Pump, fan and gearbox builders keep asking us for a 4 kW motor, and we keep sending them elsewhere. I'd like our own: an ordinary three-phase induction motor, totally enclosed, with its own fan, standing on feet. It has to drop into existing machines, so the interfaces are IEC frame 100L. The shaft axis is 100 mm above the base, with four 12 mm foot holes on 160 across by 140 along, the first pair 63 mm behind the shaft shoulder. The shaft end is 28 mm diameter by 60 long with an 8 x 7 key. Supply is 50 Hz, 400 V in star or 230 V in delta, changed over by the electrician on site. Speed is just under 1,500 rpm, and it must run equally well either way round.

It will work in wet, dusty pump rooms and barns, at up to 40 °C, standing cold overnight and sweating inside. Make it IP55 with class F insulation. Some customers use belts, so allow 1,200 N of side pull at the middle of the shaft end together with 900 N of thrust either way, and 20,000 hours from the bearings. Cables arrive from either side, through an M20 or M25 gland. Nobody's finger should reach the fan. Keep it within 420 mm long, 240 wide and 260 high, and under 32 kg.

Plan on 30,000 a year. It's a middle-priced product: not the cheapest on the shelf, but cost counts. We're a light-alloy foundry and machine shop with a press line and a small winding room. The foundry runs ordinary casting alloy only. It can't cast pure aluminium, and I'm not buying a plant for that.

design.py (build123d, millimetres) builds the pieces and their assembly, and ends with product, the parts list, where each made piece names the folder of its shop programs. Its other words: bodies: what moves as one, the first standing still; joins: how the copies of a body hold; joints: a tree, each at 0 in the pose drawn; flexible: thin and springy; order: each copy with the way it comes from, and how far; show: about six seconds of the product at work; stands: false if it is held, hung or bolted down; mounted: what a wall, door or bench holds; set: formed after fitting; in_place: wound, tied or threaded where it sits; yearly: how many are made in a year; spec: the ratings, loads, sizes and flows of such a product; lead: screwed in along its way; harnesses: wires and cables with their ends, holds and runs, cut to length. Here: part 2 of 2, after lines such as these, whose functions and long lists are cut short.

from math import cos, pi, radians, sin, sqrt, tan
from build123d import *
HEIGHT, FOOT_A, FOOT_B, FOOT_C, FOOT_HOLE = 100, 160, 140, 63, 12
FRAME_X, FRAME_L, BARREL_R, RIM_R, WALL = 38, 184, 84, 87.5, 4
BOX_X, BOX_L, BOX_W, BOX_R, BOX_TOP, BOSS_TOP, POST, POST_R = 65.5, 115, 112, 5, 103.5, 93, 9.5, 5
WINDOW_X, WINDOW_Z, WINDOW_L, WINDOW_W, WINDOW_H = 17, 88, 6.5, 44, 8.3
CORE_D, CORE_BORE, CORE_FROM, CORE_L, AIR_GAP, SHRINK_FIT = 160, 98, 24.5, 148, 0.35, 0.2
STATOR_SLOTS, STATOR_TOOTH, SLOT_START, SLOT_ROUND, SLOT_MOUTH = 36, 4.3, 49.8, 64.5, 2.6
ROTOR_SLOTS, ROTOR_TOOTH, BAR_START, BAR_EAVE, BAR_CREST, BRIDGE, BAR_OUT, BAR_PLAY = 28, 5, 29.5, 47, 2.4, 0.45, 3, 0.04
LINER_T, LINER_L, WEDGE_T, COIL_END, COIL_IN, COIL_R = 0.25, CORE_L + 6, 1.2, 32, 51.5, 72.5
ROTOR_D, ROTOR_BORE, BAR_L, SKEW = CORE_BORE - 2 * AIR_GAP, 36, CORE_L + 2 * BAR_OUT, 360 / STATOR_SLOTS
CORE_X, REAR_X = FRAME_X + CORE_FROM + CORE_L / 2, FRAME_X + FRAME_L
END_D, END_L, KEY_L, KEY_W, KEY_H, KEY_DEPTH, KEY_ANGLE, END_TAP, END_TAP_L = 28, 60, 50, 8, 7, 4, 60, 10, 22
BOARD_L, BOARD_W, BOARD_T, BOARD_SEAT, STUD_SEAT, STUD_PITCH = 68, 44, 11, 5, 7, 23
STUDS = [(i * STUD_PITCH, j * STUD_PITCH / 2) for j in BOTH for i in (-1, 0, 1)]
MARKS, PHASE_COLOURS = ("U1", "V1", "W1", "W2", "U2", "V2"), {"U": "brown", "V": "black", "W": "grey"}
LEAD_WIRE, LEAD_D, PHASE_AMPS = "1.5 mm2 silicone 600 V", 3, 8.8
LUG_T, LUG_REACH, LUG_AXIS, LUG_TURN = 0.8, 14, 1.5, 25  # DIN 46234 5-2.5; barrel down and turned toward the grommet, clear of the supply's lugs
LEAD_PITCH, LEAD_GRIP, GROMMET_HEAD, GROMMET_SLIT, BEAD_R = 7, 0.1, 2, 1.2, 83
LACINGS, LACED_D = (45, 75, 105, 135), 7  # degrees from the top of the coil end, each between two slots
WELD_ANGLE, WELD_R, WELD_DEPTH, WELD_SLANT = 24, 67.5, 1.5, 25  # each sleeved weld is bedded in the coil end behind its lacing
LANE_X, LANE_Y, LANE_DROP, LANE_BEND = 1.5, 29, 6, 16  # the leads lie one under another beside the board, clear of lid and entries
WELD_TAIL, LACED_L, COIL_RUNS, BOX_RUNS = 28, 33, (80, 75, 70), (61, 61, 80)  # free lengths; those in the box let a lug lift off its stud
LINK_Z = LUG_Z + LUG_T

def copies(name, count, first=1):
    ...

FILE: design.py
def leads(name, j):
    """Three leads, each printed with its mark: welded to the coil wires, laced along the coil end, and led through the grommet to the studs on side j."""
    def on_coil(depth, r, angle):
        return [face + depth, j * r * sin(radians(angle)), HEIGHT + r * cos(radians(angle))]

    def upward(angle, slant=0):
        return [-tan(radians(slant)), -j * cos(radians(angle)), sin(radians(angle))]

    face, window, lug_z = CORE_X - CORE_L / 2 - COIL_END, FRAME_X + WINDOW_X, HEIGHT + LINK_Z - LUG_AXIS
    out = [-sin(radians(LUG_TURN)), j * cos(radians(LUG_TURN)), 0]
    # The ties are polyester lacing cord and the sleeves acrylic-coated glass braid, both class F and varnished with the winding
    holds = {f"lacing {k + 1}": {"tie": "Winding-1", "at": on_coil(-LACED_D / 2, (COIL_IN + COIL_R) / 2, a), "along": upward(a)} for k, a in enumerate(LACINGS)}
    ends, wires, runs = {}, [], [{"via": ["lacing 4", LACED_L, "lacing 3", LACED_L, "lacing 2", LACED_L, "lacing 1"], "cover": "white sleeve"}]
    for k, n in enumerate(n for n, (x, y) in enumerate(STUDS) if j * y > 0):
        mark, x, y, hole, angle = MARKS[n], FRAME_X + BOX_X + STUDS[n][0], STUDS[n][1], j * (k + 0.5) * LEAD_PITCH, LACINGS[k + 1] + WELD_ANGLE
        weld, grommet, lug = f"coil {mark}", f"grommet {mark}", f"Ring lug-{n + 1}"
        crimp, corner = ([x + reach * out[0], y + reach * out[1], lug_z] for reach in (LUG_REACH, (j * LANE_Y - y) / out[1]))
        ends[weld] = {"on": "Winding-1", "by": "weld", "at": on_coil(WELD_DEPTH, WELD_R, angle), "out": upward(angle, WELD_SLANT)}
        ends[mark] = {"on": f"Terminal stud-{n + 1}", "by": "ring M5", "drawn": lug, "after": lug, "at": crimp, "out": out}
        holds[grommet] = {"by": "Grommet-1", "after": "Grommet-1", "at": [window, hole, HEIGHT + WINDOW_Z - GROMMET_HEAD], "along": ABOVE}
        over_coil = [face + COIL_END / 3, hole, HEIGHT + sqrt((COIL_R + LEAD_D / 2) ** 2 - hole ** 2)]
        if k:
            lane = [[window + LANE_BEND + i * STUD_PITCH, j * LANE_Y, lug_z - k * LANE_DROP] for i in range(k)]
        else:  # the nearest lead loops over the other two
            lane = [[window + LANE_X, v, lug_z] for v in (hole, j * LANE_Y)]
        runs += [{"via": [weld, WELD_TAIL, f"lacing {k + 2}"], "cover": "white sleeve"}, ["lacing 1", COIL_RUNS[k], over_coil, grommet],
                 {"via": [grommet, BOX_RUNS[k], *lane, corner, mark], "dressed": True}]
        wires.append([mark, f"{weld}.1", f"{mark}.1", f"{LEAD_WIRE} {PHASE_COLOURS[mark[0]]}", PHASE_AMPS])
    return {"name": name, "after": WEDGES[-1], "ends": ends, "holds": holds, "runs": runs, "wires": wires}


def put(names, way, travel=40):
    return {"put": names, "from": way, "travel": travel}


BLUE, FRONT, REAR, ABOVE, NEAR = "#5f92b2 paint", [-1, 0, 0], [1, 0, 0], [0, 0, 1], [0, -1, 0]
BRASS = {"material": "brass", "finish": "brass"}
SERRATED = {"bought": "serrated lock washer DIN 6798 A 4.3", "material": "spring steel", "finish": "zinc steel"}  # teeth not drawn
FRONT_BALLS, REAR_BALLS = ({"bought": f"ball bearing {size}-2Z/C3, shielded and greased for life", "material": "bearing steel 100Cr6", "finish": "steel"} for size in (6306, 6205))
LINERS, WEDGES, BARS = copies("Slot liner", STATOR_SLOTS), copies("Slot wedge", STATOR_SLOTS), copies("Rotor bar", ROTOR_SLOTS)
product = {
    "name": "Three-phase TEFC induction motor",
    "yearly": 30000,
    "pieces": {
        "Frame": {"folder": "frame", "material": "aluminium A380", "finish": BLUE},
        "Front shield": {"folder": "front_shield", "material": "aluminium A380", "finish": BLUE},
        "Rear shield": {"folder": "rear_shield", "material": "aluminium A380", "finish": BLUE},
        "Lid": {"folder": "lid", "material": "aluminium A380", "finish": BLUE},
        "Retainer": {"folder": "retainer", "material": "mild steel S235", "finish": "zinc steel"},
        "Stator core": {"folder": "stator_core", "material": "electrical steel M400-50A", "finish": "steel"},
        "Slot liner": {"folder": "slot_liner", "material": "aramid paper", "finish": "white plastic"},
        "Slot wedge": {"folder": "slot_wedge", "material": "pultruded GRP", "finish": "#d8cf9a plastic"},
        "Winding": {"folder": "winding", "material": "copper winding", "finish": "copper"},
        "Rotor core": {"folder": "rotor_core", "material": "electrical steel M400-50A", "finish": "steel"},
        "Rotor bar": {"folder": "rotor_bar", "material": "aluminium 1350", "finish": "aluminium", "set": True},
        "End ring": {"folder": "end_ring", "material": "aluminium 1350", "finish": "aluminium"},
        "Shaft": {"folder": "shaft", "material": "steel C45", "finish": "steel"},
        "Fan": {"folder": "fan", "material": "PP-GF30", "finish": "black plastic"},
        "Fan cover": {"folder": "fan_cover", "material": "PP", "finish": "#1e2140 plastic"},
        "Gasket": {"folder": "gasket", "material": "foam", "finish": "black rubber"},  # soft closed-cell EPDM, ASTM D1056 2A1
        "Grommet": {"folder": "grommet", "material": "silicone", "finish": "black rubber"},
        "Terminal board": {"folder": "terminal_board", "material": "BMC", "finish": "#d9d4c4 plastic"},
        "Link": {"folder": "link", "material": "brass C260", "finish": "brass"},
        "Rating plate": {"folder": "rating_plate", "material": "aluminium 5052-H32", "finish": "aluminium"},
        "Drain plug": {"folder": "drain_plug", "material": "silicone", "finish": "white rubber"},
        "Key": {"bought": "parallel key DIN 6885 A 8x7x50", "material": "steel C45", "finish": "steel"},
        "Front bearing inner": FRONT_BALLS,
        "Front bearing outer": FRONT_BALLS,
        "Rear bearing inner": REAR_BALLS,
        "Rear bearing outer": REAR_BALLS,
        "Front circlip": {"bought": "circlip DIN 471 30x1.5", "material": "spring steel", "finish": "blackened steel", "flexible": True},
        "Rear circlip": {"bought": "circlip DIN 471 20x1.2", "material": "spring steel", "finish": "blackened steel", "flexible": True},
        "Wave spring": {"bought": "wave spring washer 43x51x0.5, four waves, 125 N at 3 high", "material": "spring steel", "finish": "blackened steel", "flexible": True},
        "Front seal": {"bought": "V-ring seal VA-30", "material": "rubber NBR", "finish": "black rubber"},
        "Rear seal": {"bought": "V-ring seal VA-25", "material": "rubber NBR", "finish": "black rubber"},
        "Front screw": {"bought": "ISO4762 M5x30", "finish": "zinc steel"},
        "Front washer": {"bought": "DIN137 M5", "finish": "zinc steel"},
        "Front nut": {"bought": "ISO4032 M5", "finish": "zinc steel"},
        "Retainer screw": {"bought": "pan head screw ISO 7045 M5x30 with locking patch DIN 267-28", "material": "steel", "finish": "zinc steel",
                           "threads": [{"male": True, "d": 5, "pitch": 0.8, "from": [0, 0, 0], "to": [0, 0, -30]}]},
        "Retainer washer": {"bought": "bonded sealing washer 5.7x9x1, steel and NBR", "material": "steel", "finish": "zinc steel"},  # lip not drawn
        "Rear washer": {"bought": "DIN137 M5", "finish": "zinc steel"},
        "Rear screw": {"bought": "ISO4762 M5x16", "finish": "zinc steel"},
        "Wide washer": {"bought": "large washer ISO 7093 4.3x12x1", "material": "steel", "finish": "zinc steel"},
        "Cover washer": {"bought": "DIN137 M4", "finish": "zinc steel"},
        "Cover screw": {"bought": "ISO7045 M4x12", "finish": "zinc steel"},
        "Board washer": {"bought": "DIN137 M4", "finish": "zinc steel"},
        "Board screw": {"bought": "ISO7045 M4x12", "finish": "zinc steel"},
        "Lid screw": {"bought": "ISO7045 M4x20", "finish": "zinc steel"},
        "Lid washer": SERRATED,  # bites through the paint and so earths the lid
        "Earth screw": {"bought": "ISO7045 M4x8", "finish": "zinc steel"},
        "Earth washer": {"bought": "ISO7089 M4", "finish": "zinc steel"},
        "Earth lock washer": SERRATED,
        "Terminal stud": {"bought": "ISO4017 M5x20", **BRASS},
        "Stud nut": {"bought": "ISO4032 M5", **BRASS},
        "Terminal washer": {"bought": "ISO7089 M5", **BRASS},
        "Terminal lock washer": {"bought": "DIN137 M5", "finish": "zinc steel"},
        "Terminal nut": {"bought": "ISO4032 M5", **BRASS},
        "Ring lug": {"bought": "crimp ring terminal DIN 46234 5-2.5", "material": "copper", "finish": "tin"},
        "Plate rivet": {"bought": "round-head grooved pin ISO 8746 2x5", "material": "stainless steel 304", "finish": "steel"},
    },
    "bodies": {"frame": ["Frame-1"],
               "rotor": ["Shaft-1", "Rotor core-1", *BARS, *copies("End ring", 2), "Key-1", "Front bearing inner-1", "Rear bearing inner-1", "Front circlip-1",
                         "Front seal-1", "Rear seal-1", "Fan-1", "Rear circlip-1"]},
    "joins": [["Stator core-1", "Frame-1", "press"],  # a shrink fit
              *[[name, end, "braze"] for name in BARS for end in copies("End ring", 2)],
              *[[name + "-1", "Shaft-1", "press"] for name in ("Rotor core", "Key", "Front bearing inner", "Rear bearing inner", "Front seal", "Rear seal", "Fan")],
              ["Front circlip-1", "Shaft-1", "snap"], ["Rear circlip-1", "Shaft-1", "snap"],
              *[[name, "Stator core-1", "glue"] for name in LINERS], *[[name, "Winding-1", "glue"] for name in LINERS + WEDGES],  # varnish
              ["Drain plug-1", "Front shield-1", "snap"], ["Drain plug-2", "Frame-1", "snap"], ["Grommet-1", "Frame-1", "press"], ["Gasket-1", "Lid-1", "glue"],
              *[[name, "Frame-1", "press"] for name in copies("Plate rivet", 4)]],
    "joints": [{"name": "shaft", "type": "hinge", "on": "frame", "moves": "rotor", "at": [CORE_X, 0, HEIGHT], "axis": [1, 0, 0]}],
    "harnesses": [leads("Phase starts", -1), leads("Phase finishes", 1)],
    "order": [
        {"group": "cage", "steps": [  # brazed in the furnace, with AlSi12 foil on the bars' ends
            {"put": ["Rotor core-1"]}, {**put(BARS, REAR, 160), "lead": CORE_L * 360 / SKEW, "at": [CORE_X, 0, HEIGHT]},
            put(["End ring-1"], FRONT), put(["End ring-2"], REAR)]},
        {"put": ["Frame-1"]},
        {"group": "stator", "steps": [{"put": ["Stator core-1"]}, put(LINERS, REAR, 160), {"put": ["Winding-1"], "in_place": "wound"}, put(WEDGES, REAR, 200)]},
        {**put(["@stator"], REAR, 220), "first": "fold the leads into the stator's bore, in line with the window; heat the frame to 200 C, which opens its seat by 0.6"},
        {**put(["Grommet-1"], ABOVE), "first": "let the frame cool, pass the lugs up through the window from the open drive end, and press the leads into the slits"},
        {"group": "board", "steps": [{"put": ["Terminal board-1"]}, put(copies("Terminal stud", 6), [0, 0, -1]), put(copies("Stud nut", 6), ABOVE)]},
        put(["@board"], ABOVE), put(copies("Board washer", 2), ABOVE), put(copies("Board screw", 2), ABOVE), put(copies("Ring lug", 6), ABOVE),
        put(["Link-1", *copies("Terminal washer", 4)], ABOVE), put(["Link-2", "Terminal washer-5"], ABOVE), put(["Link-3", "Terminal washer-6"], ABOVE),
        put(copies("Terminal lock washer", 6), ABOVE), put(copies("Terminal nut", 6), ABOVE),
        {"group": "rotor", "steps": [
            {"put": ["@cage"]}, {**put(["Shaft-1"], FRONT, 260), "then": "grind journals and core between the shaft's centres, and balance"}, put(["Retainer-1"], FRONT, 110),
            put(["Front bearing inner-1", "Front bearing outer-1"], FRONT, 100), put(["Front circlip-1"], FRONT, 90),
            put(["Rear bearing inner-1", "Rear bearing outer-1"], REAR, 70), put(["Front shield-1"], FRONT, 120),
            put(copies("Retainer washer", 3), FRONT), put(copies("Retainer screw", 3), FRONT)]},
        put(["@rotor"], FRONT, 280), put(copies("Front washer", 4), REAR, 12), put(copies("Front screw", 4), REAR), put(copies("Front nut", 4), FRONT),
        {"group": "fan end", "steps": [{"put": ["Rear shield-1"]}, put(["Wave spring-1"], FRONT)]},  # grease holds the spring in the seat
        put(["@fan end"], REAR, 80), put(copies("Rear washer", 4), REAR), put(copies("Rear screw", 4), REAR),
        put(["Front seal-1", "Drain plug-1"], FRONT, 80), put(["Drain plug-2"], [0, 0, -1], 10), put(["Rear seal-1"], REAR), put(["Fan-1"], REAR), put(["Rear circlip-1"], REAR),
        put(["Fan cover-1"], REAR, 60), put(copies("Wide washer", 4), REAR), put(copies("Cover washer", 4), REAR), put(copies("Cover screw", 4), REAR),
        put(["Key-1"], [0, -sin(radians(KEY_ANGLE)), cos(radians(KEY_ANGLE))]),
        put(["Earth washer-1"], ABOVE), put(["Earth lock washer-1"], ABOVE), put(["Earth screw-1"], ABOVE),
        {"group": "lid", "steps": [{"put": ["Lid-1"]}, put(["Gasket-1"], [0, 0, -1])]},
        put(["@lid"], ABOVE), put(copies("Lid washer", 2), ABOVE), put(copies("Lid screw", 2), ABOVE),
        put(["Rating plate-1"], NEAR), put(copies("Plate rivet", 4), NEAR)],
    "show": [{"move": {"shaft": 360}, "seconds": 2}, {"move": {"shaft": 2160}, "seconds": 4, "steady": True}],
    "stands": False, "mounted": ["Frame-1"],
    # The watts are those at the shaft; switch, fuses and overload relay belong to the starter, the gland to the supply cable
    "spec": {"volts": 400, "watts": 4000, "ip": 55, "size": [364.5, 210, 229], "grams": 28200,
             "mates": [["Frame-1", "IEC 100L feet"], ["Shaft-1", "keyed shaft 28"]],
             "loads": [{"joint": "shaft", "newton_metres": 26.4}, {"on": "Shaft-1", "newtons": 1200, "way": [0, 0, -1], "at": [-END_L / 2, 0, HEIGHT]},
                       {"on": "Shaft-1", "newtons": 900, "way": REAR, "at": [0, 0, HEIGHT]}]},
}
